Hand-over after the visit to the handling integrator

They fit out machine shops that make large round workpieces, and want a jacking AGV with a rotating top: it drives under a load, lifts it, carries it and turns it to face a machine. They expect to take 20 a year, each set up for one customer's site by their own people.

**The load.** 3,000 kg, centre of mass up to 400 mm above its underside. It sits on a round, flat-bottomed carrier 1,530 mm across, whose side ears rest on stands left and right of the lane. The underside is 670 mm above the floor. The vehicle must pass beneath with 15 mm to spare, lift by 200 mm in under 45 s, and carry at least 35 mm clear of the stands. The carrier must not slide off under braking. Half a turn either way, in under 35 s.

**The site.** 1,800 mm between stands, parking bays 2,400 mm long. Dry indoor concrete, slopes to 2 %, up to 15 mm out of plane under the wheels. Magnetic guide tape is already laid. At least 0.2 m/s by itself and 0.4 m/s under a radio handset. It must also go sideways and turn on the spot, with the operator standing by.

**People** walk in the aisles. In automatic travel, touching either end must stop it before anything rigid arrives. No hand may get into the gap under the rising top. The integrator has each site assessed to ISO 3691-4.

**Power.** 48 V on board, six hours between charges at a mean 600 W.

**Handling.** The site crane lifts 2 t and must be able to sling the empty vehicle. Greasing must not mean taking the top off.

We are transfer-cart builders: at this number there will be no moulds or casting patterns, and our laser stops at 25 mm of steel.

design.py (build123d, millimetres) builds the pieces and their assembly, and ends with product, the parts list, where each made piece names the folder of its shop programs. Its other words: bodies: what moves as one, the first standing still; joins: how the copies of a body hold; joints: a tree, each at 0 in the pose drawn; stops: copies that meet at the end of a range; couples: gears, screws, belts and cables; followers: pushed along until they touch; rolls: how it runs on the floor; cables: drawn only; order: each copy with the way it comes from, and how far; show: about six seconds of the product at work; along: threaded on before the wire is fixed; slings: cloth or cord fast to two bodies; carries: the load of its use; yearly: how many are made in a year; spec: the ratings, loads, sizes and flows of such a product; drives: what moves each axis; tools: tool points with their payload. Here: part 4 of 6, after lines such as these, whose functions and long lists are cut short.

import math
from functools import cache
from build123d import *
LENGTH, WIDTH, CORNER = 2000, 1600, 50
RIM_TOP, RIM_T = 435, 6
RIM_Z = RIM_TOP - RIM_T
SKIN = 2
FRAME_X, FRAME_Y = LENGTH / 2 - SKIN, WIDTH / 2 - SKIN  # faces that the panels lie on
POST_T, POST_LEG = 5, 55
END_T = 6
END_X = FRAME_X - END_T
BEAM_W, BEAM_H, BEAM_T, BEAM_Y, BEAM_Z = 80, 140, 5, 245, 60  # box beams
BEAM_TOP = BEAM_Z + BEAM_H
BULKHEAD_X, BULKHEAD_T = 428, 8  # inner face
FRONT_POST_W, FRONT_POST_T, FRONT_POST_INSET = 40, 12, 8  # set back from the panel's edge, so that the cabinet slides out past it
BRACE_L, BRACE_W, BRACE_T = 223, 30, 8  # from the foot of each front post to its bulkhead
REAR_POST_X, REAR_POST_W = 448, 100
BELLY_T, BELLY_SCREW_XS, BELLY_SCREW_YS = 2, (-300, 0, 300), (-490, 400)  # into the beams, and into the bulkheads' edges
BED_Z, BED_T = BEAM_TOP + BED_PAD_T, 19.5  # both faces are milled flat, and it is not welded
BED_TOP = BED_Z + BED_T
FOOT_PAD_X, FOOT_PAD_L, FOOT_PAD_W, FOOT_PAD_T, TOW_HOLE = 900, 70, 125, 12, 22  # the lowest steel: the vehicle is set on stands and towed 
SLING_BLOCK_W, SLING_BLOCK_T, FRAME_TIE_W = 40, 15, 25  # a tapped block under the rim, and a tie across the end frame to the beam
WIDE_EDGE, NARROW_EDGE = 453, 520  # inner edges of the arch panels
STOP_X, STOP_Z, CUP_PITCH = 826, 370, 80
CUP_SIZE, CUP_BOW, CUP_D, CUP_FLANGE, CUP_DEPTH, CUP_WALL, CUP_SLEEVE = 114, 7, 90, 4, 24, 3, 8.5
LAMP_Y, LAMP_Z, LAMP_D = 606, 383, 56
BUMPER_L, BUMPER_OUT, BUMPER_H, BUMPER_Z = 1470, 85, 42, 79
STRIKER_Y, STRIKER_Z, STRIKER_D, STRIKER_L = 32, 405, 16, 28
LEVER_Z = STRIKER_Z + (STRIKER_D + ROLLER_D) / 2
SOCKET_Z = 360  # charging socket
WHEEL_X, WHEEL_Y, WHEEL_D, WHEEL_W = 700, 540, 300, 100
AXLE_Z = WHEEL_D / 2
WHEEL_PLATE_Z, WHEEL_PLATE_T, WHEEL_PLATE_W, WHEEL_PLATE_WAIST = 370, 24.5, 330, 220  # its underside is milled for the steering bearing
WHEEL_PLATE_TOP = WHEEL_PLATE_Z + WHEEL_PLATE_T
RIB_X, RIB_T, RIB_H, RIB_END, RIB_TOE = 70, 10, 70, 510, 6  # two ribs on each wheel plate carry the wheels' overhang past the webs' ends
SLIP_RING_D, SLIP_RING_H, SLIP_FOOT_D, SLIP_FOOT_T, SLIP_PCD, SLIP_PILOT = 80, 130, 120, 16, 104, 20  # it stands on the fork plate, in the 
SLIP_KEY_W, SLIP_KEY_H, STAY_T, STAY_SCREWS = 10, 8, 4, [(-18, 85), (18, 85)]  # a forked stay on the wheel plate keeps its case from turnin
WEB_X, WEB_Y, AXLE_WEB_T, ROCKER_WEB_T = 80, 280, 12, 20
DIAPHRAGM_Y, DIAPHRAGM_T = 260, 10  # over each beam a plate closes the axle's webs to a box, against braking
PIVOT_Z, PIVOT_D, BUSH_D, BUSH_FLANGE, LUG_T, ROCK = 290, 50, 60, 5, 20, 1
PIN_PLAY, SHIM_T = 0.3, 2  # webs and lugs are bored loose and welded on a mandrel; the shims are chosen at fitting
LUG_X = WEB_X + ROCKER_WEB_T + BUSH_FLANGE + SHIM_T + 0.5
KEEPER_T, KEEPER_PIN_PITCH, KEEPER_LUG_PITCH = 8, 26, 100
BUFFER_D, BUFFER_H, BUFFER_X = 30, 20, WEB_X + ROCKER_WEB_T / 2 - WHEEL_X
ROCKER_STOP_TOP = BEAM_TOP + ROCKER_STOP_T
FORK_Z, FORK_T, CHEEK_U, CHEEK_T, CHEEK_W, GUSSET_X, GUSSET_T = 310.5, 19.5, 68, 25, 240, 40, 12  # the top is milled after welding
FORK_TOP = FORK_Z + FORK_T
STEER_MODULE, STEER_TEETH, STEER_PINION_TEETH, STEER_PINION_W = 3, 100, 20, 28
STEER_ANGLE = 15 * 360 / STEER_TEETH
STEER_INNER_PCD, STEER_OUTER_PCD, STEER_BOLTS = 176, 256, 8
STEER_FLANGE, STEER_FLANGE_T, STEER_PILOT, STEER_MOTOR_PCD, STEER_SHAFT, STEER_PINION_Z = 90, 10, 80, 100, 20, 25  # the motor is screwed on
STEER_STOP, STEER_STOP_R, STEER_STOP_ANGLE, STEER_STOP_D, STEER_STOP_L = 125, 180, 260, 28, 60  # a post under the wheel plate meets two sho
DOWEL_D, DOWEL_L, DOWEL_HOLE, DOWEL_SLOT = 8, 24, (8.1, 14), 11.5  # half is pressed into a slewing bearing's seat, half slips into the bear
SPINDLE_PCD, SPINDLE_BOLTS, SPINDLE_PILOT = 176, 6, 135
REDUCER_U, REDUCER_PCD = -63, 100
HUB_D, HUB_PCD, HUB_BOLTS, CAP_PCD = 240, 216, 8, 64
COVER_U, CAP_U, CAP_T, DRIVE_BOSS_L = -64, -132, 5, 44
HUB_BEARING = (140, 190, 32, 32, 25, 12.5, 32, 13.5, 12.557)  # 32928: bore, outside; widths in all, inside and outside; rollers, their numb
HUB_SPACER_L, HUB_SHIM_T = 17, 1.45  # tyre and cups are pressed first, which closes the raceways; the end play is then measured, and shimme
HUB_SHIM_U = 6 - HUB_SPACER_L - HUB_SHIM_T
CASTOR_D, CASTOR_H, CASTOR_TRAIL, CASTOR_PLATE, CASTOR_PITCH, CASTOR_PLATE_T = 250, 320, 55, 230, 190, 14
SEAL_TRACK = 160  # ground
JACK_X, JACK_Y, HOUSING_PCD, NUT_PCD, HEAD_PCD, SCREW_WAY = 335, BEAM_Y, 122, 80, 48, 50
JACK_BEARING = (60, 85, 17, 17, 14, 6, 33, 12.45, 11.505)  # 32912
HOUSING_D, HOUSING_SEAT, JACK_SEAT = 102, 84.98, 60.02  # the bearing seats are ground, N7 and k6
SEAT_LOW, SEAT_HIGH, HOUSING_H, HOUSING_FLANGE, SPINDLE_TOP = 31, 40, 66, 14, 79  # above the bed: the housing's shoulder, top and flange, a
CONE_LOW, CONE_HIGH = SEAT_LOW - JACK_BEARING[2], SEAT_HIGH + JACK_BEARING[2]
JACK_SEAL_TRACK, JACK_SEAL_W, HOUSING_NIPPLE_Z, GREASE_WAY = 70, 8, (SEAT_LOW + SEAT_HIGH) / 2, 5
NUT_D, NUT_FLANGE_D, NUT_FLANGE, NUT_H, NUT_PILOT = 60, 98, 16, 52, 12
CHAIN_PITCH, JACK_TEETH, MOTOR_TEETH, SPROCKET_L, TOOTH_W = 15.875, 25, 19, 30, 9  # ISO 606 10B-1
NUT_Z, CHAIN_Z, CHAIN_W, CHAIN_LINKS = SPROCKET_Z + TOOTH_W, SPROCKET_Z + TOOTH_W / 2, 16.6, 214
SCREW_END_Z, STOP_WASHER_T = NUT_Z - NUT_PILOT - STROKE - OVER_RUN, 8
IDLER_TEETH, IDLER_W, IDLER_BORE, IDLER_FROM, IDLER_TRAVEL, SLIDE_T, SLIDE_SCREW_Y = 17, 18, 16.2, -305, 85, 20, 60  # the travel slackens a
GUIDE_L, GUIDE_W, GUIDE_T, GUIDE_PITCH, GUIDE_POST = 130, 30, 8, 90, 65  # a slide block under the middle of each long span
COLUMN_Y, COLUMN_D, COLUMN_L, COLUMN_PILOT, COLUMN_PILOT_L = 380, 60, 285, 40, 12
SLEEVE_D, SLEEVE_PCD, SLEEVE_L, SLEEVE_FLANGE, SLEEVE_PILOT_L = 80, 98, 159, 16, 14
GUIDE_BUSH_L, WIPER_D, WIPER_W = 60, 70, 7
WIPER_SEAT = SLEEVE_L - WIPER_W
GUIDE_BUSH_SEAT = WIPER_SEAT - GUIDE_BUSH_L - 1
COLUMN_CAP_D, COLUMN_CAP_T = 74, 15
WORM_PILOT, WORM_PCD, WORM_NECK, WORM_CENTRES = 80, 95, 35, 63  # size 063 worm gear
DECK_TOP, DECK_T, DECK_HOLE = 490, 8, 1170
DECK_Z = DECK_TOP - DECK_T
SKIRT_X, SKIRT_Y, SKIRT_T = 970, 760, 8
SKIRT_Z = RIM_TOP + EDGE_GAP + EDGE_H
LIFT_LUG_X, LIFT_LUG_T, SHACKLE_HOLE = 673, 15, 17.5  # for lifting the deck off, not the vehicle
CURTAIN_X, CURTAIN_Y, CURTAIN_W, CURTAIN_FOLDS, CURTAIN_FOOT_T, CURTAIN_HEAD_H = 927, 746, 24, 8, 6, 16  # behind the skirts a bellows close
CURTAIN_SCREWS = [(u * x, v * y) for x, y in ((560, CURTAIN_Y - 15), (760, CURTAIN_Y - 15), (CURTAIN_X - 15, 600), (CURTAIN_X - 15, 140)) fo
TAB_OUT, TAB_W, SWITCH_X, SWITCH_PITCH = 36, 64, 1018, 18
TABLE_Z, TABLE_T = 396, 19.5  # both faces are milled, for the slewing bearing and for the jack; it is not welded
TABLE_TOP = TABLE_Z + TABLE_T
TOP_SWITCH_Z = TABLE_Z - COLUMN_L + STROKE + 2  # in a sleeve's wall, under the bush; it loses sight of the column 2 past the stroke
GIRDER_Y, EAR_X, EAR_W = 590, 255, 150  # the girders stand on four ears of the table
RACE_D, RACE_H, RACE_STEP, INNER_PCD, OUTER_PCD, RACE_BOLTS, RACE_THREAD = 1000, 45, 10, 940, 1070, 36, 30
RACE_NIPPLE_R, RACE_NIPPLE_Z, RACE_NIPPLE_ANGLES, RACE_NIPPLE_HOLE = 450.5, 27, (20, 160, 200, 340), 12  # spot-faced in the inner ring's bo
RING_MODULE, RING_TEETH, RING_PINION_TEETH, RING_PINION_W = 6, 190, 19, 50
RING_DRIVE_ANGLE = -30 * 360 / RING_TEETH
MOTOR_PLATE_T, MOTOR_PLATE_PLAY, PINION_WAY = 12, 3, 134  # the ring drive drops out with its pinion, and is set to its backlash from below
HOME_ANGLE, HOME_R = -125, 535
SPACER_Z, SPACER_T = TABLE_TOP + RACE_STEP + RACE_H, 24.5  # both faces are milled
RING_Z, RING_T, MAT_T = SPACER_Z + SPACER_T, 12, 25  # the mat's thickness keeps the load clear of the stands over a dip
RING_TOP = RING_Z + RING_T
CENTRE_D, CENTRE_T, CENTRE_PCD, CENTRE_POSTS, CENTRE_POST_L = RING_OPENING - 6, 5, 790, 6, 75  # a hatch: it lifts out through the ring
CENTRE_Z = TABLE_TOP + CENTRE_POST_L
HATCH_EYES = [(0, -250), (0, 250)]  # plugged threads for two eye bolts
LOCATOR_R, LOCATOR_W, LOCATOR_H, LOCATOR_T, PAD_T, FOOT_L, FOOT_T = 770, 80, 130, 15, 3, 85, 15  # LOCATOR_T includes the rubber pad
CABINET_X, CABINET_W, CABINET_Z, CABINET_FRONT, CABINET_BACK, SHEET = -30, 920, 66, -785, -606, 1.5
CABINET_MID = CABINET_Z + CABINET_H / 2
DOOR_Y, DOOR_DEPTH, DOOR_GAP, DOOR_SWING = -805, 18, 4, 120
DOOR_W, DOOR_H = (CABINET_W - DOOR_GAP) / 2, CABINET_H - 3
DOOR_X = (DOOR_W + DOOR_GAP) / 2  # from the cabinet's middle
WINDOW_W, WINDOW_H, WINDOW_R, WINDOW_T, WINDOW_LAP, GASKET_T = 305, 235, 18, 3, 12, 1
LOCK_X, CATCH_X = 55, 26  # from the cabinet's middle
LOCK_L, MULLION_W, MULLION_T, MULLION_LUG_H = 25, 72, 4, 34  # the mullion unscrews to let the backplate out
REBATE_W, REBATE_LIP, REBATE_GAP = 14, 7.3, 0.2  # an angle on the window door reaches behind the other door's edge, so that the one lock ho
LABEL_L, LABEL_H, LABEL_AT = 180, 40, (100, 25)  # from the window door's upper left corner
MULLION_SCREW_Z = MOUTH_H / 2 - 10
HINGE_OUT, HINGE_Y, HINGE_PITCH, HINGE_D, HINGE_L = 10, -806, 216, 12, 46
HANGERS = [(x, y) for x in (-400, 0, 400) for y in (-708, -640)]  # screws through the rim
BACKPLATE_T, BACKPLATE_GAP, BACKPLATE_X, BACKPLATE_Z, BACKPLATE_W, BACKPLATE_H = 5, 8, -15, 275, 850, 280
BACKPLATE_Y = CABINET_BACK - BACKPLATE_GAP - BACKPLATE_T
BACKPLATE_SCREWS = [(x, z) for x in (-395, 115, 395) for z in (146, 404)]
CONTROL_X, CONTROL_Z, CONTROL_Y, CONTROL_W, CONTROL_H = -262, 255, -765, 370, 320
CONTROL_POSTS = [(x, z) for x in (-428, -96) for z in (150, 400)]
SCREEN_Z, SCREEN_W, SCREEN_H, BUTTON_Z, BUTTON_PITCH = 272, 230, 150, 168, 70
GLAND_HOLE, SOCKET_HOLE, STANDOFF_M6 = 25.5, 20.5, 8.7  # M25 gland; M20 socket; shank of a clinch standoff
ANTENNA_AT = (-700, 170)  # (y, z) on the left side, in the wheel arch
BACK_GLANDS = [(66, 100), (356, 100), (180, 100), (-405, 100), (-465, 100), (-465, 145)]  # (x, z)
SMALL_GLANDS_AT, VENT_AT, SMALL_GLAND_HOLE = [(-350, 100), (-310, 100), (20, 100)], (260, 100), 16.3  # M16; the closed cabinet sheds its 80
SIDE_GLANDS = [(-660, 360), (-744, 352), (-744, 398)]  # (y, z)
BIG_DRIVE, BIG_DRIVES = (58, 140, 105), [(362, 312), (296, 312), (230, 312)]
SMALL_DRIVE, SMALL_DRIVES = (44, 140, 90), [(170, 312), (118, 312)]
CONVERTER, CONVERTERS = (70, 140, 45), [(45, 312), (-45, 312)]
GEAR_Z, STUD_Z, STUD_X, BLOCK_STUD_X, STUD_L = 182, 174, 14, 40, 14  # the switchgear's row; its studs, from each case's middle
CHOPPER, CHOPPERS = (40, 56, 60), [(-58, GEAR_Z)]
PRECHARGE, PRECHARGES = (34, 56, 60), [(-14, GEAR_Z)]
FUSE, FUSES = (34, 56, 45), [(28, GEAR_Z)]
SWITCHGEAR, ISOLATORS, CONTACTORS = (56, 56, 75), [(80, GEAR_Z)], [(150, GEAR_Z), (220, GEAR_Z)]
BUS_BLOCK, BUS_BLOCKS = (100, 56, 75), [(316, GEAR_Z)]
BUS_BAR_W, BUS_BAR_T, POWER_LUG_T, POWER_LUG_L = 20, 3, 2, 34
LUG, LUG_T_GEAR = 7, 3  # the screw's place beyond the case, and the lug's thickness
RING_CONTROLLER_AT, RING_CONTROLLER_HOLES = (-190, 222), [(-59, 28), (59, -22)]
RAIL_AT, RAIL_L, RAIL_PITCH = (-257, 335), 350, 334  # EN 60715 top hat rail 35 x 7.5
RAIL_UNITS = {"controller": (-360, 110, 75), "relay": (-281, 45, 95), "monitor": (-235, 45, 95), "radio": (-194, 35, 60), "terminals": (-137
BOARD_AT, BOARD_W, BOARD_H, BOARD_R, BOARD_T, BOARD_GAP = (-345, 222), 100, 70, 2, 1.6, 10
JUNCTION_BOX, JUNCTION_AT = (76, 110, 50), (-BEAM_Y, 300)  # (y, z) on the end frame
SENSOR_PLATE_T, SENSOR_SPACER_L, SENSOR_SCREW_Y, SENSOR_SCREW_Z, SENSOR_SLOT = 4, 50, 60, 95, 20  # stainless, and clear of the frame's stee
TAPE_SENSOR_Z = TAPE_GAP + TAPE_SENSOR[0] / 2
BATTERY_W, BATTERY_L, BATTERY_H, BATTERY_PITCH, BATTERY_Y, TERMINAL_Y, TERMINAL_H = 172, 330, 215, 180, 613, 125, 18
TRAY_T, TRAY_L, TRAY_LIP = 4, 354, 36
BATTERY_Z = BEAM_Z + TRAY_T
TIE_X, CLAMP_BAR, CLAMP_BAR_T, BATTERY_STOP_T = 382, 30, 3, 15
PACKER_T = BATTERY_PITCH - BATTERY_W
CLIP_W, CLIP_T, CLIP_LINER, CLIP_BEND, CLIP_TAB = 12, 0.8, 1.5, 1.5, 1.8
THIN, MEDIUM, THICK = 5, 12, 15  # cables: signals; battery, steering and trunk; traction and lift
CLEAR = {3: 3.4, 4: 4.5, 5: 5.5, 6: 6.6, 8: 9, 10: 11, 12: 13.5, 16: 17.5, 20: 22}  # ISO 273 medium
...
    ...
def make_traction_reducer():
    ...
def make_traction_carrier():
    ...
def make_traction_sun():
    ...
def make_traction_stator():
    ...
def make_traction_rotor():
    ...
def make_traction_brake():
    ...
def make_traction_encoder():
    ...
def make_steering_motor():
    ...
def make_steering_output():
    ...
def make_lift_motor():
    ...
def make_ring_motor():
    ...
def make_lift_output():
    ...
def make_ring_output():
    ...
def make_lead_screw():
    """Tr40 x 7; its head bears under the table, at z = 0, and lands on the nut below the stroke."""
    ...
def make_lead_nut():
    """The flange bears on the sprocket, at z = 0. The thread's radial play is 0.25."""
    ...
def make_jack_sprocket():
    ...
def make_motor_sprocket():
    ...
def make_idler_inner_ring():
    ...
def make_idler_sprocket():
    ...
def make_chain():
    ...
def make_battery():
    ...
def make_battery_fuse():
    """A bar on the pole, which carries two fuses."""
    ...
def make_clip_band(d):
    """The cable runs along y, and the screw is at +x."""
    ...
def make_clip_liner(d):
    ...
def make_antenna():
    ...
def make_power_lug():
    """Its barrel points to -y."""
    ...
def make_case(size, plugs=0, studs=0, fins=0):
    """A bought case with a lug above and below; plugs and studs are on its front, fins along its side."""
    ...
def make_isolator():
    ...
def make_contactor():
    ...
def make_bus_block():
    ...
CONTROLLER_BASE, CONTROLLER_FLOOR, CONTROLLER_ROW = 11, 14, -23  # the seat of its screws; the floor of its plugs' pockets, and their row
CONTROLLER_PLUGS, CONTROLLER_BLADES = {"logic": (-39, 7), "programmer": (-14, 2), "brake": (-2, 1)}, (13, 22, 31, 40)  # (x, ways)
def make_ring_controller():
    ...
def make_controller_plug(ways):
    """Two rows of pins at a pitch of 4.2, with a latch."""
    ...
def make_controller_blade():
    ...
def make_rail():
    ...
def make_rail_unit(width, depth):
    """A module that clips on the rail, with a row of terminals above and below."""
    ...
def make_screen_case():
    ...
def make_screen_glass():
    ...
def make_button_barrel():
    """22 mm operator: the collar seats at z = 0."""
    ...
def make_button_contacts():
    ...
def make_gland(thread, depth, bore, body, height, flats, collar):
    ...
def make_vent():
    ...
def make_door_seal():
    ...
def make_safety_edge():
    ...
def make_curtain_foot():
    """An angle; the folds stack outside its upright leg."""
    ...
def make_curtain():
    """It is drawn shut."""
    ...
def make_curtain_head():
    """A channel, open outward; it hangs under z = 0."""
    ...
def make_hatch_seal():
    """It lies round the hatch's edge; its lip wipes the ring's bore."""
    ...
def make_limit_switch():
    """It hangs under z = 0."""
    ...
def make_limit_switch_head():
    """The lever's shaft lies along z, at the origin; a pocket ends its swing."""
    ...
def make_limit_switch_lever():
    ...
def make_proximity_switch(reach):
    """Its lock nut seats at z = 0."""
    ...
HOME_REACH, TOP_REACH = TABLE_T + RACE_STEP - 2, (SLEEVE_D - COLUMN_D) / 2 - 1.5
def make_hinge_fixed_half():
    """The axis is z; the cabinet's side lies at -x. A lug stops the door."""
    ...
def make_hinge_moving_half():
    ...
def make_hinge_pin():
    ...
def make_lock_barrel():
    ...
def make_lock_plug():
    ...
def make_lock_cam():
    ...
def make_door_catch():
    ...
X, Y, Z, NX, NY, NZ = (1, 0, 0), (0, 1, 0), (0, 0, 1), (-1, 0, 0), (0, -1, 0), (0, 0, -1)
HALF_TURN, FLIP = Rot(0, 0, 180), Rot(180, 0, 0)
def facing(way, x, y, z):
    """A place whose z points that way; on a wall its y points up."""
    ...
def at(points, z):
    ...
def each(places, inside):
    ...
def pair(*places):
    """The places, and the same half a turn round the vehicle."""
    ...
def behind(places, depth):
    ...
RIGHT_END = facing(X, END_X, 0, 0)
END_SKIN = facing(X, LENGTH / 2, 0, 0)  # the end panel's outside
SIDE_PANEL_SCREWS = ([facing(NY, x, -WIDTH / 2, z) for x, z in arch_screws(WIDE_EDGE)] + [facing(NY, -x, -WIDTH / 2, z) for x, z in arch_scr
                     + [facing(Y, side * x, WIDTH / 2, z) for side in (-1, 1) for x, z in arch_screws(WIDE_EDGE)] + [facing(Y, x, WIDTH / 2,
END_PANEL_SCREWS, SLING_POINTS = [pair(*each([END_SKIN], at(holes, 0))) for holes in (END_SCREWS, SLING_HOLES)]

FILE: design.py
CORNER_POSTS = ["Mirrored corner post-2", "Corner post-1", "Mirrored corner post-1", "Corner post-2"]  # behind the sling points, anticlockwise from the front right
STRIKER = END_SKIN * Pos(STRIKER_Y, STRIKER_Z)
FRONT_POSTS = [facing(NY, WIDE_EDGE, FRONT_POST_T - FRAME_Y, 0), facing(Y, -NARROW_EDGE, -FRAME_Y, 0)]
CUPS = pair(facing(NY, STOP_X, -WIDTH / 2, STOP_Z), facing(NY, -STOP_X, -WIDTH / 2, STOP_Z))
STOP_BUTTONS = each(CUPS, [Pos(0, 0, CUP_WALL - CUP_DEPTH + 1)])
LAMPS = pair(*[END_SKIN * Pos(y, z) for y, z in both((LAMP_Y, LAMP_Z))])
BUMPERS = pair(END_SKIN * Pos(0, BUMPER_Z))
JUNCTION_BOXES = pair(facing(NX, END_X, *JUNCTION_AT))
SENSOR_PLATES = pair(facing(NX, END_X - SENSOR_SPACER_L, 0, 0))
TAPE_SENSORS = each(SENSOR_PLATES, [Pos(0, TAPE_SENSOR_Z, SENSOR_PLATE_T) * Rot(0, 0, 90)])
FOOT_PADS = pair(*[Pos(side * FOOT_PAD_X, BEAM_Y, BEAM_Z - FOOT_PAD_T) for side in (-1, 1)])
CHARGING_SOCKET = facing(Y, 0, WIDTH / 2, SOCKET_Z)

SIDES, MODULES = ("front", "rear"), pair(Pos(WHEEL_X, -WHEEL_Y))
AXLES = each(MODULES, [Location((0, 0, AXLE_Z), (-90, 0, 0))])
STEER_MOTORS = each(MODULES, [Pos(*STEER_DRIVE_AT, FORK_Z)])
STEER_SHAFTS = each(STEER_MOTORS, [Rot(0, 0, STEER_ANGLE + 180 / STEER_PINION_TEETH)])
STEER_STOPS = behind(each(MODULES, [Pos(*STEER_STOP_AT, WHEEL_PLATE_Z)]), 0)
HUB_CUPS, HUB_CONES = [each(AXLES, [Pos(0, 0, 6), Pos(0, 0, outboard) * FLIP]) for outboard in (-12, HUB_SHIM_U)]
SLIP_RINGS = each(MODULES, [Pos(0, 0, FORK_TOP)])
CASTORS = [Pos(WHEEL_X, WHEEL_Y), Pos(-WHEEL_X, -WHEEL_Y)]
PIVOT = facing(X, -WHEEL_X, 0, PIVOT_Z)
KEEPER = facing(NX, -WHEEL_X - PIN_L / 2, 0, PIVOT_Z)

JACK_FEET = [Pos(x, y, BED_TOP) * Rot(0, 0, 180 * (x > 0)) for x, y in JACKS]  # the nipples point inward
HOUSING_NIPPLES = each(JACK_FEET, [facing(X, HOUSING_D / 2, 0, HOUSING_NIPPLE_Z)])
JACK_NUTS = [Pos(x, y, NUT_Z) * Rot(0, 0, PHASES[k]) for (x, y), k in zip(JACKS, (0, 2, 3, 5))]
JACK_BEARINGS = each(JACK_FEET, [Pos(0, 0, SEAT_HIGH), Pos(0, 0, SEAT_LOW) * FLIP])
STOP_WASHERS = behind(at(JACKS, SCREW_END_Z), 0)
LIFT_SHAFT = Pos(0, 0, BED_Z) * Rot(0, 0, PHASES[1])
SLIDE = Pos(IDLER_X, 0, BED_TOP)
IDLER = Pos(IDLER_X, 0, CHAIN_Z - IDLER_W / 2)
COLUMN_CAPS = at(COLUMNS, TABLE_TOP)
TOP_SWITCH = facing(X, -SLEEVE_D / 2, -COLUMN_Y, TOP_SWITCH_Z)
LEVER = facing(X, SWITCH_X, 0, LEVER_Z)
RING_MOTOR = Pos(*RING_DRIVE_AT, TABLE_Z - MOTOR_PLATE_T)
RING_SHAFT = RING_MOTOR * Rot(0, 0, RING_DRIVE_ANGLE)
LOCATORS = [Rot(0, 0, a) * Pos(LOCATOR_R, 0, RING_TOP) for a in LOCATOR_ANGLES]
RACE_NIPPLES = [Rot(0, 0, a) * facing(NX, RACE_NIPPLE_R, 0, RACE_NIPPLE_Z) for a in RACE_NIPPLE_ANGLES]  # from the underside of the slewing bearing's inner ring
BATTERIES = [Pos((k - 1.5) * BATTERY_PITCH, BATTERY_Y, BATTERY_Z) for k in range(4)]
PLUS_POLE = BATTERIES[0] * Pos(0, -TERMINAL_Y, BATTERY_H + TERMINAL_H)
TIE_RODS = both((TIE_X, BATTERY_Y))
TIE_TOP = BATTERY_Z + BATTERY_H + CLAMP_BAR

CABINET_LEFT, CABINET_RIGHT = CABINET_X - CABINET_W / 2, CABINET_X + CABINET_W / 2
BACKPLATE = facing(NY, 0, BACKPLATE_Y, 0)  # its front
CONTROLS = facing(NY, 0, CONTROL_Y - SKIN, 0)  # the control panel's front
PANEL_BUTTONS = each([CONTROLS], at(BUTTONS, 0))
*SMALL_GLANDS, VENT = [facing(Y, x, CABINET_BACK, z) for x, z in (*SMALL_GLANDS_AT, VENT_AT)]
GLANDS = ([facing(Y, x, CABINET_BACK, z) for x, z in BACK_GLANDS] + [facing(X, CABINET_RIGHT, y, z) for y, z in SIDE_GLANDS] + [facing(NX, CABINET_LEFT, *SIDE_GLANDS[-1])])
ANTENNA = facing(NX, CABINET_LEFT, *ANTENNA_AT)
DOORS = [Location((CABINET_X + side * DOOR_X, DOOR_Y, CABINET_MID), (-90, 0, 0)) for side in (-1, 1)]
HINGES = [Location((CABINET_X + side * (CABINET_W / 2 + HINGE_OUT), HINGE_Y, CABINET_MID + up * HINGE_PITCH / 2), (0, 90 - 90 * side, 0)) for side in (-1, 1) for up in (-1, 1)]
MULLION = facing(NY, CABINET_X, CABINET_FRONT + MULLION_T, CABINET_MID)
MULLION_LUGS = each([MULLION, MULLION * HALF_TURN], [Pos(0, MULLION_SCREW_Z, -MULLION_T)])
LOCK = facing(NY, CABINET_X + LOCK_X, DOOR_Y, CABINET_MID)
RING_CONTROLLER = BACKPLATE * Pos(*RING_CONTROLLER_AT)
CONTROLLER_SOCKETS = RING_CONTROLLER * Pos(0, CONTROLLER_ROW, CONTROLLER_FLOOR)
RAIL = BACKPLATE * Pos(*RAIL_AT)


def on_backplate(points, z=0):
    return each([BACKPLATE], at(points, z))


def on_studs(xs, z=0):
    return on_backplate([(x, STUD_Z) for x in xs], SWITCHGEAR[2] + z)


def on_rail(unit):
    x, *size = RAIL_UNITS[unit]
    return BACKPLATE * Pos(x, RAIL_AT[1]) * make_rail_unit(*size)


def copies_of(piece, places):
    return [place * piece for place in places]


def under_cable(d):
    """The places of the clips of one size, from those of their screws."""
    return [screw * Pos(0, -clip_reach(d)) * Rot(0, 0, 90) for size, screw, _ in CLIPS if size == d]


def brace_from(x):
    """From under a front post to the bulkhead's lower edge."""
    across = math.copysign(BELLY_EDGE_X, x) - x
    return Pos(x, BRACE_W / 2 - FRAME_Y, BEAM_Z - BRACE_T) * Rot(0, 0, math.degrees(math.acos(across / BRACE_L)))


BRACES = [brace_from(side * (edge + FRONT_POST_INSET + FRONT_POST_W / 2)) for side, edge in ((1, WIDE_EDGE), (-1, NARROW_EDGE))]
# Weld nuts: (the screw's place, the plate behind the panel, its thickness). The front posts are thick enough to tap.
WELD_NUTS = [*[(SIDE_PANEL_SCREWS[k + up], host, POST_T) for k, host in (*zip((2, 14, 10, 6), CORNER_POSTS), (8, "Rear post-2"), (12, "Rear post-1"), (16, "Rear post-2"), (18, "Rear post-1")) for up in (0, 1)],
             *[(place, f"End frame-{k // 2 + 1}", END_T) for k, place in enumerate(END_PANEL_SCREWS)],
             (STRIKER, "End frame-1", END_T)]
LEFT_BULKHEAD, INSIDE_BULKHEAD = facing(NX, -BULKHEAD_X - BULKHEAD_T, 0, 0), facing(X, -BULKHEAD_X, 0, 0)  # its outside and its inside
# Cable clips: (cable, the screw's place, what carries it)
CLIPS = sorted([
    *[(THIN, place, "end frame") for place in pair(*[facing(NX, END_X, y, z) for y, z in END_CLIPS])],
    *[(MEDIUM, Pos(x, y, BED_TOP) * Rot(0, 0, math.copysign(90, -x)), "bed") for x, y in BATTERY_CLIPS], (THICK, Pos(*LIFT_CLIP, BED_TOP) * Rot(0, 0, -90), "bed"),
    *[(d, LEFT_BULKHEAD * Pos(*screw), "frame") for d, screws in ((MEDIUM, STEERING_CLIPS), (THICK, TRACTION_CLIPS)) for screw in screws],
    (MEDIUM, LEFT_BULKHEAD * Pos(-DROP_CLIP[0], DROP_CLIP[1]), "frame"),
    *[(d, INSIDE_BULKHEAD * Pos(*screw), "frame") for d, screw in zip((MEDIUM, THIN), LOOP_CLIPS)],
    *[(MEDIUM, Pos(x, y, RIM_Z) * FLIP, "frame") for x, y in FRONT_TRUNK_CLIPS], *[(MEDIUM, Pos(x, y, RIM_Z) * Rot(0, 0, math.copysign(90, x)) * FLIP, "frame") for x, y in END_TRUNK_CLIPS],
    *[(d, module * Pos(x, y, FORK_Z) * Rot(0, 0, math.copysign(90, x)) * FLIP, f"{side} steering") for module, side in zip(MODULES, SIDES) for d, (x, y) in zip((THICK, MEDIUM), FORK_CLIPS)],
    (MEDIUM, Pos(*RING_CLIP, TABLE_Z) * HALF_TURN * FLIP, "lift")], key=lambda clip: clip[0])
CLIP_SCREWS = [place for _, place, _ in CLIPS]


if __name__ == "__main__":
    assembly = Compound(children=[
        *copies_of(make_main_beam(), [Pos(0, side * BEAM_Y, BEAM_Z + BEAM_H / 2) for side in (-1, 1)]),  # Main beam
        *copies_of(make_bulkhead(), [facing(X, x, 0, 0) for x in (BULKHEAD_X, -BULKHEAD_X - BULKHEAD_T)]),  # Bulkhead
        *copies_of(make_end_frame(), pair(RIGHT_END)),  # End frame
        *copies_of(make_corner_post(), pair(Pos(LENGTH / 2 - CORNER, WIDTH / 2 - CORNER))),  # Corner post
        *copies_of(make_mirrored_corner_post(), pair(Pos(CORNER - LENGTH / 2, WIDTH / 2 - CORNER) * Rot(0, 0, 90))),  # Mirrored corner post
        *copies_of(make_sling_block(), each(SLING_POINTS, [Pos(0, 0, -SKIN - POST_T - SLING_BLOCK_T)])),  # Sling block
        Pos(0, 0, RIM_Z) * make_rim(),  # Rim-1
        *copies_of(make_front_post(), FRONT_POSTS),  # Front post
        *copies_of(make_post_brace(), BRACES),  # Post brace
        *copies_of(make_rear_post(), [facing(NY, REAR_POST_X, FRAME_Y, 0), facing(Y, -REAR_POST_X, FRAME_Y - POST_T, 0)]),  # Rear post
        *copies_of(make_weld_nut(), [place * Pos(0, 0, -SKIN - wall) * FLIP for place, _, wall in WELD_NUTS]),  # Weld nut
        Pos(0, 0, BEAM_Z - BELLY_T) * make_belly_plate(),  # Belly plate-1
        *copies_of(make_button_screw(4, 8), behind(at(BELLY_HOLES, BEAM_Z), BELLY_T)),  # Belly plate screw
        *copies_of(make_clip_band(THIN), under_cable(THIN)),  # Small clip band
        *copies_of(make_clip_liner(THIN), under_cable(THIN)),  # Small clip liner
        *copies_of(make_clip_band(MEDIUM), under_cable(MEDIUM)),  # Medium clip band
        *copies_of(make_clip_liner(MEDIUM), under_cable(MEDIUM)),  # Medium clip liner
        *copies_of(make_clip_band(THICK), under_cable(THICK)),  # Large clip band
        *copies_of(make_clip_liner(THICK), under_cable(THICK)),  # Large clip liner
        *copies_of(make_sleeve(5.3, 10, 1), each(CLIP_SCREWS, [Pos(0, 0, CLIP_TAB)])),  # Clip washer
        *copies_of(make_cap_screw(5, 8), each(CLIP_SCREWS, [Pos(0, 0, CLIP_TAB + 1)])),  # Clip screw
        *copies_of(make_foot_pad(), FOOT_PADS),  # Foot pad
        *copies_of(make_bed_pad(), at(BED_PADS, BEAM_TOP)),  # Bed pad
        Pos(0, 0, BED_Z) * make_bed(),  # Bed-1
        *copies_of(make_cap_screw(10, 30), at(BED_HOLES, BED_TOP)),  # Bed screw
        Pos(0, BATTERY_Y, BEAM_Z) * make_battery_tray(),  # Battery tray-1
        *copies_of(make_battery_stop(), at(TIE_RODS, BATTERY_Z)),  # Battery stop
        *copies_of(make_axle_web(), [facing(X, WHEEL_X + x, 0, 0) for x in (WEB_X, -WEB_X - AXLE_WEB_T)]),  # Axle web
        *copies_of(make_axle_diaphragm(), [facing(way, WHEEL_X, way[1] * DIAPHRAGM_Y, BEAM_TOP) for way in (NY, Y)]),  # Axle diaphragm
        *copies_of(make_pivot_lug(), [PIVOT * Pos(0, 0, x) for x in (LUG_X, -LUG_X - LUG_T)]),  # Pivot lug
        *copies_of(make_wheel_plate(), pair(Pos(WHEEL_X, 0, WHEEL_PLATE_Z))),  # Wheel plate
        *copies_of(make_wheel_plate_rib(), pair(*[facing(X, WHEEL_X + x, 0, WHEEL_PLATE_TOP) for x in (RIB_X, -RIB_X - RIB_T)])),  # Wheel plate rib
        *copies_of(make_rocker_web(), [PIVOT * Pos(0, 0, x) for x in (WEB_X, -WEB_X - ROCKER_WEB_T)]),  # Rocker web
        *copies_of(make_pivot_bush(), [PIVOT * turn * Pos(0, 0, WEB_X + ROCKER_WEB_T) for turn in (Location(), FLIP)]),  # Pivot bush
        *copies_of(make_sleeve(PIVOT_D, 62, SHIM_T), [PIVOT * turn * Pos(0, 0, WEB_X + ROCKER_WEB_T + BUSH_FLANGE) for turn in (Location(), FLIP)]),  # Pivot shim
        PIVOT * Pos(0, 0, -PIN_L / 2) * make_pivot_pin(),  # Pivot pin-1
        KEEPER * make_keeper(),  # Keeper-1
        *copies_of(make_cap_screw(8, 20), [KEEPER * Pos(side * pitch / 2, 0, KEEPER_T) for pitch in (KEEPER_PIN_PITCH, KEEPER_LUG_PITCH) for side in (-1, 1)]),  # Keeper screw
        *copies_of(make_rocker_stop(), [Pos(-WHEEL_X, side * BEAM_Y, BEAM_TOP) for side in (-1, 1)]),  # Rocker stop
        *copies_of(make_buffer(), [Pos(BUFFER_X, side * BEAM_Y, ROCKER_STOP_TOP) for side in (-1, 1)]),  # Rocker buffer

        *copies_of(make_fork_plate(), each(MODULES, [Pos(0, 0, FORK_Z)])),  # Fork plate
        *copies_of(make_fork_cheek(), each(MODULES, [facing(Y, 0, CHEEK_U, AXLE_Z)])),  # Fork cheek
        *copies_of(make_fork_gusset(), each(MODULES, [facing(X, x, CHEEK_U + CHEEK_T, FORK_Z) for x in (GUSSET_X, -GUSSET_X - GUSSET_T)])),  # Fork gusset
        *copies_of(make_spindle(), AXLES),  # Spindle
        *copies_of(make_cap_screw(12, 40), each(AXLES, at(circle_of(SPINDLE_PCD, SPINDLE_BOLTS, 30), CHEEK_U + CHEEK_T))),  # Spindle screw
        *copies_of(make_traction_reducer(), AXLES),  # Traction reducer
        *copies_of(make_traction_carrier(), AXLES),  # Traction planet carrier
        *copies_of(make_traction_sun(), AXLES),  # Traction sun
        *copies_of(make_traction_stator(), AXLES),  # Traction stator
        *copies_of(make_traction_rotor(), AXLES),  # Traction rotor
        *copies_of(make_traction_brake(), AXLES),  # Traction brake
        *copies_of(make_traction_encoder(), AXLES),  # Traction encoder
        *copies_of(make_cap_screw(10, 30), behind(each(AXLES, at(circle_of(REDUCER_PCD, 4, 45), REDUCER_U)), 12)),  # Reducer screw
        *copies_of(make_hub(), AXLES),  # Hub
        *copies_of(make_tyre(), AXLES),  # Tyre
        *copies_of(make_bearing_cup(HUB_BEARING), HUB_CUPS),  # Hub bearing outer ring
        *copies_of(make_bearing_cone(HUB_BEARING), HUB_CONES),  # Hub bearing inner ring
        *copies_of(make_sleeve(HUB_BEARING[0], 150, HUB_SPACER_L), each(AXLES, [Pos(0, 0, HUB_SHIM_U + HUB_SHIM_T)])),  # Hub bearing spacer
        *copies_of(make_sleeve(HUB_BEARING[0], 150, HUB_SHIM_T), each(AXLES, [Pos(0, 0, HUB_SHIM_U)])),  # Hub shim
        *copies_of(make_shaft_seal(SEAL_TRACK, HUB_BEARING[1], 10), each(AXLES, [Pos(0, 0, 50) * FLIP])),  # Hub seal
        *copies_of(make_slotted_nut(140, 165, 18), each(AXLES, [Pos(0, 0, HUB_SHIM_U - HUB_BEARING[2] - 18)])),  # Hub lock nut
        *copies_of(make_drive_cover(), AXLES),  # Drive cover
        *copies_of(make_cap_screw(10, 30), behind(each(AXLES, at(circle_of(HUB_PCD, HUB_BOLTS), COVER_U)), 0)),  # Drive cover screw
        *copies_of(make_hub_cap(), each(AXLES, [Pos(0, 0, CAP_U - CAP_T)])),  # Hub cap
        *copies_of(make_button_screw(5, 12), behind(each(AXLES, at(circle_of(CAP_PCD, 3, 60), CAP_U)), CAP_T)),  # Hub cap screw
        *copies_of(make_steering_inner_race(), each(MODULES, [Pos(0, 0, FORK_TOP)])),  # Steering bearing inner ring
        *copies_of(make_steering_outer_race(), each(MODULES, [Pos(0, 0, FORK_TOP)])),  # Steering bearing outer ring
        *copies_of(make_cap_screw(10, 40), each(MODULES, at(circle_of(STEER_INNER_PCD, STEER_BOLTS, 22.5), FORK_TOP + 25))),  # Fork screw
        *copies_of(make_cap_screw(10, 45), each(MODULES, at(circle_of(STEER_OUTER_PCD, STEER_BOLTS, 22.5), WHEEL_PLATE_TOP))),  # Module screw
        *copies_of(make_dowel(), each(MODULES, at(INNER_DOWELS, FORK_TOP - DOWEL_L / 2)) + each(MODULES, at(OUTER_DOWELS, WHEEL_PLATE_Z - DOWEL_L / 2)) + at(RACE_DOWELS, TABLE_TOP - DOWEL_L / 2)),  # Dowel
        *copies_of(make_sleeve(13, STEER_STOP_D, STEER_STOP_L), STEER_STOPS),  # Steering stop
        *copies_of(make_cap_screw(12, 80), each(STEER_STOPS, [Pos(0, 0, STEER_STOP_L)])),  # Steering stop screw
        *copies_of(make_slip_ring_rotor(), SLIP_RINGS),  # Slip ring rotor
        *copies_of(make_slip_ring_case(), SLIP_RINGS),  # Slip ring case
        *copies_of(make_cap_screw(5, 25), each(SLIP_RINGS, at(SLIP_RING_HOLES, SLIP_FOOT_T))),  # Slip ring screw
        *copies_of(make_slip_ring_stay(), each(MODULES, [Pos(0, 0, WHEEL_PLATE_TOP)])),  # Slip ring stay
        *copies_of(make_cap_screw(6, 12), each(MODULES, at(STAY_SCREWS, WHEEL_PLATE_TOP + STAY_T))),  # Stay screw
        *copies_of(make_steering_motor(), STEER_MOTORS),  # Steering motor
        *copies_of(make_steering_output(), STEER_SHAFTS),  # Steering output shaft
        *copies_of(make_cap_screw(6, 25), behind(each(MODULES, at(STEER_MOTOR_HOLES, FORK_Z)), STEER_FLANGE_T)),  # Steering motor screw
        *copies_of(make_key(*STEER_KEY), each(STEER_SHAFTS, [STEER_KEY_AT.location])),  # Steering key
        *copies_of(make_steering_pinion(), each(STEER_SHAFTS, [Pos(0, 0, STEER_PINION_Z)])),  # Steering pinion
        *copies_of(make_sleeve(6.6, 30, 2), each(STEER_SHAFTS, [Pos(0, 0, STEER_PINION_Z + STEER_PINION_W)])),  # Steering pinion washer
        *copies_of(make_button_screw(6, 16), each(STEER_SHAFTS, [Pos(0, 0, STEER_PINION_Z + STEER_PINION_W + 2)])),  # Steering pinion screw with thread lock
        *copies_of(make_castor_plate(), CASTORS),  # Castor plate
        *copies_of(make_castor_fork(), CASTORS),  # Castor fork
        *copies_of(make_castor_wheel(), each(CASTORS, [Location((CASTOR_TRAIL, 0, CASTOR_D / 2), (90, 0, 0))])),  # Castor wheel
        *copies_of(make_castor_riser(), each(CASTORS, [Pos(side * CASTOR_PITCH / 2, 0, CASTOR_H) for side in (-1, 1)])),  # Castor riser
        *copies_of(make_cap_screw(12, 80), behind(each(CASTORS, at(CASTOR_HOLES, CASTOR_H)), CASTOR_PLATE_T)),  # Castor screw

        Pos(0, 0, BED_Z) * HALF_TURN * make_lift_motor(),  # Lift motor-1
        LIFT_SHAFT * make_lift_output(),  # Lift output shaft-1
        *copies_of(make_cap_screw(8, 35), at(circle_of(WORM_PCD, 4, 45), BED_TOP)),  # Lift motor screw
        LIFT_SHAFT * Pos(0, 0, LIFT_SHOULDER) * make_motor_sprocket(),  # Motor sprocket-1
        *copies_of(make_sleeve(9, 38, 3), [LIFT_SHAFT * Pos(0, 0, LIFT_SHOULDER + SPROCKET_L), RING_SHAFT * Pos(0, 0, RING_SHOULDER + RING_PINION_W)]),  # Shaft end washer
        *copies_of(make_cap_screw(8, 20), [LIFT_SHAFT * Pos(0, 0, LIFT_SHOULDER + SPROCKET_L + 3), RING_SHAFT * Pos(0, 0, RING_SHOULDER + RING_PINION_W + 3)]),  # Shaft end screw with thread lock
        *copies_of(make_jack_housing(), JACK_FEET),  # Jack housing
        *copies_of(make_cap_screw(10, 45), at(HOUSING_HOLES, BED_TOP + HOUSING_FLANGE)),  # Housing screw
        *copies_of(make_bearing_cup(JACK_BEARING), JACK_BEARINGS),  # Jack bearing outer ring

        *copies_of(make_bearing_cone(JACK_BEARING), JACK_BEARINGS),  # Jack bearing inner ring
        *copies_of(make_shaft_seal(JACK_SEAL_TRACK, JACK_BEARING[1], JACK_SEAL_W), each(JACK_FEET, [Pos(0, 0, HOUSING_H) * FLIP])),  # Jack seal
        *copies_of(make_grease_nipple_nipple(), HOUSING_NIPPLES + at(JACKS, TABLE_TOP) + each([Pos(0, 0, TABLE_TOP)], RACE_NIPPLES)),  # Grease nipple
        *copies_of(make_nut_spindle(), each(JACK_NUTS, [Pos(0, 0, BED_TOP - NUT_Z)])),  # Nut spindle
        *copies_of(make_slotted_nut(60, 80, 11), each(JACK_FEET, [Pos(0, 0, CONE_LOW - 11)])),  # Jack lock nut
        *copies_of(make_jack_sprocket(), each(JACK_NUTS, [Pos(0, 0, -TOOTH_W)])),  # Jack sprocket
        *copies_of(make_lead_nut(), JACK_NUTS),  # Lead nut
        *copies_of(make_cap_screw(8, 35), each(JACK_NUTS, at(circle_of(NUT_PCD, 4), NUT_FLANGE))),  # Nut flange screw with thread lock
        *copies_of(make_lead_screw(), at(JACKS, TABLE_Z)),  # Lead screw
        *copies_of(make_sleeve(CLEAR[16], 46, STOP_WASHER_T), STOP_WASHERS),  # Stop washer
        *copies_of(make_cap_screw(16, 40), each(STOP_WASHERS, [Pos(0, 0, STOP_WASHER_T)])),  # Stop washer screw with thread lock
        Pos(0, 0, CHAIN_Z) * make_chain(),  # Chain-1
        *copies_of(make_standoff(6, 10, GUIDE_POST, 10), at(GUIDE_HOLES, BED_TOP)),  # Chain guide standoff
        *copies_of(make_chain_guide(), each(GUIDED_SPANS, [Pos(0, 0, BED_TOP + GUIDE_POST)])),  # Chain guide
        *copies_of(make_sunk_screw(6, 20), at(GUIDE_HOLES, BED_TOP + GUIDE_POST + GUIDE_T)),  # Chain guide screw
        SLIDE * make_idler_slide(),  # Idler slide-1
        *copies_of(make_sleeve(13, 24, 2.5), [*at(SLIDE_HOLES, BED_TOP + SLIDE_T), IDLER * Pos(0, 0, IDLER_W)]),  # Idler washer
        *copies_of(make_cap_screw(12, 40), at(SLIDE_HOLES, BED_TOP + SLIDE_T + 2.5)),  # Slide screw
        SLIDE * Pos(0, 0, SLIDE_T) * make_idler_post(),  # Idler post-1
        IDLER * make_idler_inner_ring(),  # Idler inner ring-1
        IDLER * Rot(0, 0, PHASES[4]) * make_idler_sprocket(),  # Idler sprocket-1
        IDLER * Pos(0, 0, IDLER_W + 2.5) * make_cap_screw(12, 90),  # Idler screw-1
        *copies_of(make_guide_column(), behind(at(COLUMNS, TABLE_Z), 0)),  # Guide column
        *copies_of(make_column_cap(), COLUMN_CAPS),  # Column cap
        *copies_of(make_cap_screw(20, 50), each(COLUMN_CAPS, [Pos(0, 0, COLUMN_CAP_T)])),  # Column screw
        *copies_of(make_guide_sleeve(), at(COLUMNS, BED_TOP)),  # Guide sleeve
        *copies_of(make_cap_screw(8, 35), at(SLEEVE_HOLES, BED_TOP + SLEEVE_FLANGE)),  # Sleeve screw
        *copies_of(make_sleeve(COLUMN_D, 65.08, GUIDE_BUSH_L), at(COLUMNS, BED_TOP + GUIDE_BUSH_SEAT)),  # Guide bush
        *copies_of(make_wiper(), at(COLUMNS, BED_TOP + WIPER_SEAT)),  # Column wiper
        *copies_of(make_cap_screw(8, 35), at(HEAD_HOLES, TABLE_TOP)),  # Table screw
        TOP_SWITCH * make_proximity_switch(TOP_REACH),  # Top switch-1

        Pos(0, 0, DECK_Z) * make_deck(),  # Deck-1
        *copies_of(make_side_skirt(), pair(facing(NY, 0, SKIRT_T - SKIRT_Y, SKIRT_Z))),  # Side skirt
        *copies_of(make_end_skirt(), pair(facing(X, SKIRT_X - SKIRT_T, 0, SKIRT_Z))),  # End skirt
        *copies_of(make_lifting_lug(), pair(*[facing(NX, side * LIFT_LUG_X + LIFT_LUG_T / 2, -SKIRT_Y, DECK_Z) for side in (-1, 1)])),  # Lifting lug
        *copies_of(make_girder(), pair(facing(NY, 0, -GIRDER_Y, 0))),  # Girder
        *copies_of(make_deck_post(), at(DECK_POSTS, TABLE_TOP)),  # Deck post
        Pos(0, 0, SKIRT_Z) * make_safety_edge(),  # Safety edge-1
        Pos(0, 0, RIM_TOP) * make_curtain_foot(),  # Curtain foot-1
        Pos(0, 0, RIM_TOP + CURTAIN_FOOT_T) * make_curtain(),  # Curtain-1
        Pos(0, 0, DECK_Z) * make_curtain_head(),  # Curtain head-1
        *copies_of(make_button_screw(4, 12), behind(at(CURTAIN_SCREWS, RIM_Z), 0)),  # Curtain screw
        Pos(0, 0, TABLE_Z) * make_table(),  # Table-1
        *copies_of(make_cap_screw(10, 35), behind(at(DECK_POSTS, TABLE_Z), 0)),  # Deck screw
        Pos(SWITCH_X, 0, DECK_Z) * make_limit_switch(),  # Limit switch-1
        LEVER * make_limit_switch_head(),  # Limit switch head-1
        LEVER * make_limit_switch_lever(),  # Limit switch lever-1
        *copies_of(make_sunk_screw(5, 20), [Pos(SWITCH_X, side * SWITCH_PITCH / 2, DECK_TOP) for side in (-1, 1)]),  # Limit switch screw
        Pos(*polar(HOME_R, HOME_ANGLE), TABLE_Z) * make_proximity_switch(HOME_REACH),  # Home switch-1
        RING_MOTOR * make_ring_motor(),  # Ring motor-1
        RING_MOTOR * make_ring_motor_plate(),  # Ring motor plate-1
        *copies_of(make_cap_screw(8, 25), each([RING_MOTOR], at(circle_of(WORM_PCD, 4, 45), MOTOR_PLATE_T))),  # Ring motor screw
        *copies_of(make_sleeve(13, 24, 2.5), behind(at(RING_DRIVE_HOLES, TABLE_Z), MOTOR_PLATE_T) + at(LOCATOR_HOLES, RING_TOP + FOOT_T)),  # Setting washer
        *copies_of(make_cap_screw(12, 30), behind(at(RING_DRIVE_HOLES, TABLE_Z), MOTOR_PLATE_T + 2.5)),  # Motor plate screw
        RING_SHAFT * make_ring_output(),  # Ring output shaft-1
        RING_SHAFT * Pos(0, 0, RING_SHOULDER) * make_ring_pinion(),  # Ring pinion-1
        Pos(0, 0, TABLE_TOP) * make_ring_inner_race(),  # Slewing bearing inner ring-1
        Pos(0, 0, TABLE_TOP + RACE_STEP) * make_ring_outer_race(),  # Slewing bearing outer ring-1
        *copies_of(make_cap_screw(12, 60), at(circle_of(INNER_PCD, RACE_BOLTS, 5), TABLE_TOP + RACE_H)),  # Race screw
        *copies_of(make_standoff(6, 13, CENTRE_POST_L, 12), at(circle_of(CENTRE_PCD, CENTRE_POSTS), TABLE_TOP)),  # Centre standoff
        Pos(0, 0, CENTRE_Z) * make_centre_plate(),  # Centre plate-1
        Pos(0, 0, CENTRE_Z) * make_hatch_seal(),  # Hatch seal-1
        *copies_of(make_set_screw(8, 6), at(HATCH_EYES, CENTRE_Z + CENTRE_T)),  # Hatch plug
        *copies_of(make_sunk_screw(6, 16), at(circle_of(CENTRE_PCD, CENTRE_POSTS), CENTRE_Z + CENTRE_T)),  # Centre plate screw
        Pos(0, 0, SPACER_Z) * make_ring_spacer(),  # Ring spacer-1
        Pos(0, 0, RING_Z) * make_ring(),  # Ring-1
        *copies_of(make_sunk_screw(12, 60), at(circle_of(OUTER_PCD, RACE_BOLTS), RING_TOP)),  # Ring screw
        Pos(0, 0, RING_TOP) * make_ring_mat(),  # Ring mat-1
        *copies_of(make_locator_foot(), each(LOCATORS, [Pos(LOCATOR_T, 0)])),  # Locator foot
        *copies_of(make_locator_upright(), each(LOCATORS, [facing(X, PAD_T, 0, 0)])),  # Locator upright
        *copies_of(make_locator_pad(), each(LOCATORS, [facing(X, 0, 0, 0)])),  # Locator pad
        *copies_of(make_cap_screw(12, 30), at(LOCATOR_HOLES, RING_TOP + FOOT_T + 2.5)),  # Locator screw

        *copies_of(make_battery(), BATTERIES),  # Battery
        *copies_of(make_battery_packer(), [facing(X, (k - 2) * BATTERY_PITCH - PACKER_T / 2, BATTERY_Y, BATTERY_Z) for k in range(5)]),  # Battery packer
        *copies_of(make_tray_pad(), [facing(way, 0, BATTERY_Y - way[1] * (TRAY_L / 2 - TRAY_T), BATTERY_Z + 1.5 * TRAY_T) for way in (Y, NY)]),  # Tray pad
        PLUS_POLE * make_battery_fuse(),  # Battery fuse-1
        PLUS_POLE * Pos(0, 0, 4) * make_cap_screw(8, 16),  # Pole screw-1
        Pos(0, BATTERY_Y, TIE_TOP - CLAMP_BAR / 2) * make_battery_clamp_bar(),  # Battery clamp bar-1
        *copies_of(make_rod(8, 255), at(TIE_RODS, BATTERY_Z + 256)),  # Tie rod
        *copies_of(make_insert_nut(8), at(TIE_RODS, TIE_TOP)),  # Tie rod nut

        facing(NY, CABINET_X, CABINET_BACK, CABINET_MID) * make_cabinet_shell(),  # Cabinet shell-1
        facing(X, CABINET_RIGHT - SHEET, 0, 0) * make_right_cabinet_side(),  # Right cabinet side-1
        facing(X, CABINET_LEFT, 0, 0) * make_left_cabinet_side(),  # Left cabinet side-1
        MULLION * make_cabinet_frame(),  # Cabinet frame-1
        MULLION * make_mullion(),  # Mullion-1
        *copies_of(make_mullion_lug(), MULLION_LUGS),  # Mullion lug
        *copies_of(make_cap_screw(4, 8), each(MULLION_LUGS, at(both((CATCH_X, 0)), 2 * MULLION_T))),  # Mullion screw
        *copies_of(make_door_catch(), [facing(NY, CABINET_X + side * CATCH_X, CABINET_FRONT, CABINET_MID + 60) for side in (-1, 1)]),  # Door magnet
        *copies_of(make_clinch_nut(6, 8.7, 11, 4), behind(at(HANGERS, RIM_Z), SHEET)),  # Cabinet clinch nut
        *copies_of(make_cap_screw(6, 12), at(HANGERS, RIM_TOP)),  # Cabinet screw
        *copies_of(make_hinge_fixed_half(), HINGES),  # Hinge fixed half
        *copies_of(make_hinge_moving_half(), HINGES),  # Hinge moving half
        *copies_of(make_hinge_pin(), HINGES),  # Hinge pin
        DOORS[0] * make_window_door(),  # Window door-1
        facing(X, CABINET_X - DOOR_GAP / 2, DOOR_Y + DOOR_DEPTH + REBATE_GAP + SHEET - REBATE_W, CABINET_MID) * make_door_rebate(),  # Door rebate-1
        DOORS[0] * Pos(0, 0, SHEET) * make_window_gasket(),  # Window gasket-1
        DOORS[0] * Pos(0, 0, SHEET + GASKET_T) * make_window(),  # Window-1
        facing(NY, CABINET_LEFT + LABEL_AT[0], DOOR_Y, CABINET_MID + DOOR_H / 2 - LABEL_AT[1]) * make_door_label(),  # Door label-1
        DOORS[1] * make_lock_door(),  # Lock door-1
        *copies_of(make_door_seal(), each(DOORS, [Pos(0, 0, SHEET)])),  # Door seal
        LOCK * make_lock_barrel(),  # Lock barrel-1
        LOCK * make_lock_plug(),  # Lock plug-1
        LOCK * make_lock_cam(),  # Lock cam-1
        LOCK * Pos(0, 0, -SHEET) * FLIP * make_nut(19, 22, 2.5),  # Lock nut-1
        *copies_of(make_gland(25, 9, 17, 28, 29, 30, 6), GLANDS),  # Cable gland
        *copies_of(make_gland(16, 8, 10, 18.5, 25, 19, 4), SMALL_GLANDS),  # Small cable gland
        VENT * make_vent(),  # Cabinet vent-1
        *copies_of(make_nut(16, 22, 5), behind([*SMALL_GLANDS, VENT], SHEET)),  # Small gland nut
        *copies_of(make_nut(25, 32, 6), behind(GLANDS, SHEET)),  # Gland nut
        ANTENNA * make_antenna(),  # Antenna-1
        ANTENNA * Pos(0, 0, -SHEET) * FLIP * make_nut(20, 24, 3),  # Socket nut-1
        *copies_of(make_sleeve(6, STANDOFF_M6, BACKPLATE_GAP), [facing(NY, x, CABINET_BACK, z) for x, z in BACKPLATE_SCREWS]),  # Backplate standoff
        BACKPLATE * Pos(0, 0, -BACKPLATE_T) * make_backplate(),  # Backplate-1
        *copies_of(make_cap_screw(6, 12), on_backplate(BACKPLATE_SCREWS)),  # Backplate screw
        *copies_of(make_case(BIG_DRIVE, plugs=4, fins=8), on_backplate(BIG_DRIVES)),  # Large servo driver
        *copies_of(make_case(SMALL_DRIVE, plugs=4, fins=6), on_backplate(SMALL_DRIVES)),  # Small servo driver
        BACKPLATE * Pos(*CONVERTERS[0]) * make_case(CONVERTER, plugs=2, fins=3),  # Ring converter-1
        BACKPLATE * Pos(*CONVERTERS[1]) * make_case(CONVERTER, plugs=2, fins=3),  # Control converter-1
        *copies_of(make_case(FUSE, studs=2), on_backplate(FUSES)),  # Control fuse
        *copies_of(make_case(CHOPPER, plugs=2, fins=4), on_backplate(CHOPPERS)),  # Brake chopper
        *copies_of(make_case(PRECHARGE, plugs=2, fins=4), on_backplate(PRECHARGES)),  # Precharge module
        *copies_of(make_isolator(), on_backplate(ISOLATORS)),  # Isolator
        *copies_of(make_contactor(), on_backplate(CONTACTORS)),  # Contactor
        *copies_of(make_bus_block(), on_backplate(BUS_BLOCKS)),  # Fused distribution block
        *copies_of(make_bus_bar(), on_studs(BUS_BAR_XS)),  # Bus bar
        *copies_of(make_power_lug(), on_studs((STUD_XS[0], STUD_XS[-1]))),  # Power lug
        *copies_of(make_nut(8, 13, 6.8), on_studs(STUD_XS[1:-1], BUS_BAR_T) + on_studs((STUD_XS[0], STUD_XS[-1]), POWER_LUG_T)),  # Terminal nut
        *copies_of(make_cap_screw(4, 8), on_backplate(GEAR_SCREWS, LUG_T_GEAR) + on_backplate(RAIL_SCREWS, 1)),  # Gear screw
        RING_CONTROLLER * make_ring_controller(),  # Ring motor controller-1
        CONTROLLER_SOCKETS * Pos(CONTROLLER_PLUGS["logic"][0], 0) * make_controller_plug(CONTROLLER_PLUGS["logic"][1]),  # Controller logic plug-1
        CONTROLLER_SOCKETS * Pos(CONTROLLER_PLUGS["programmer"][0], 0) * make_controller_plug(CONTROLLER_PLUGS["programmer"][1]),  # Controller programmer plug-1
        CONTROLLER_SOCKETS * Pos(CONTROLLER_PLUGS["brake"][0], 0) * make_controller_plug(CONTROLLER_PLUGS["brake"][1]),  # Controller brake plug-1
        *copies_of(make_controller_blade(), [CONTROLLER_SOCKETS * Pos(x, 0) for x in CONTROLLER_BLADES]),  # Controller blade
        *copies_of(make_sleeve(CLEAR[4], 8, CONTROLLER_BASE), on_backplate(RING_CONTROLLER_SCREWS)),  # Controller sleeve
        *copies_of(make_cap_screw(4, 16), on_backplate(RING_CONTROLLER_SCREWS, CONTROLLER_BASE)),  # Ring controller screw
        RAIL * make_rail(),  # Rail-1
        on_rail("controller"),  # Vehicle controller-1
        on_rail("relay"),  # Safety relay-1
        on_rail("monitor"),  # Speed monitor-1
        on_rail("radio"),  # Radio receiver-1
        on_rail("terminals"),  # Terminal row-1
        *copies_of(make_standoff(3, 5.5, BOARD_GAP, 5), on_backplate(BOARD_POSTS)),  # Board standoff
        BACKPLATE * Pos(*BOARD_AT, BOARD_GAP) * make_output_board(),  # Output board-1
        *copies_of(make_cap_screw(3, 6), on_backplate(BOARD_POSTS, BOARD_GAP + BOARD_T)),  # Board screw
        *copies_of(make_standoff(5, 8, BACKPLATE_Y - CONTROL_Y, 6), on_backplate(CONTROL_POSTS)),  # Control panel standoff
        CONTROLS * Pos(0, 0, -SKIN) * make_control_panel(),  # Control panel-1
        *copies_of(make_button_screw(5, 12), each([CONTROLS], at(CONTROL_POSTS, 0))),  # Control panel screw
        CONTROLS * Pos(CONTROL_X, SCREEN_Z) * make_screen_case(),  # Touch screen case-1
        CONTROLS * Pos(CONTROL_X, SCREEN_Z) * make_screen_glass(),  # Touch screen glass-1
        *copies_of(make_cap_screw(4, 8), behind(each([CONTROLS * Pos(CONTROL_X, SCREEN_Z)], at(SCREEN_HOLES, 0)), SKIN)),  # Touch screen screw
        *copies_of(make_button_barrel(), STOP_BUTTONS + PANEL_BUTTONS),  # Button barrel
        *copies_of(make_button_contacts(), STOP_BUTTONS + PANEL_BUTTONS),  # Button contacts
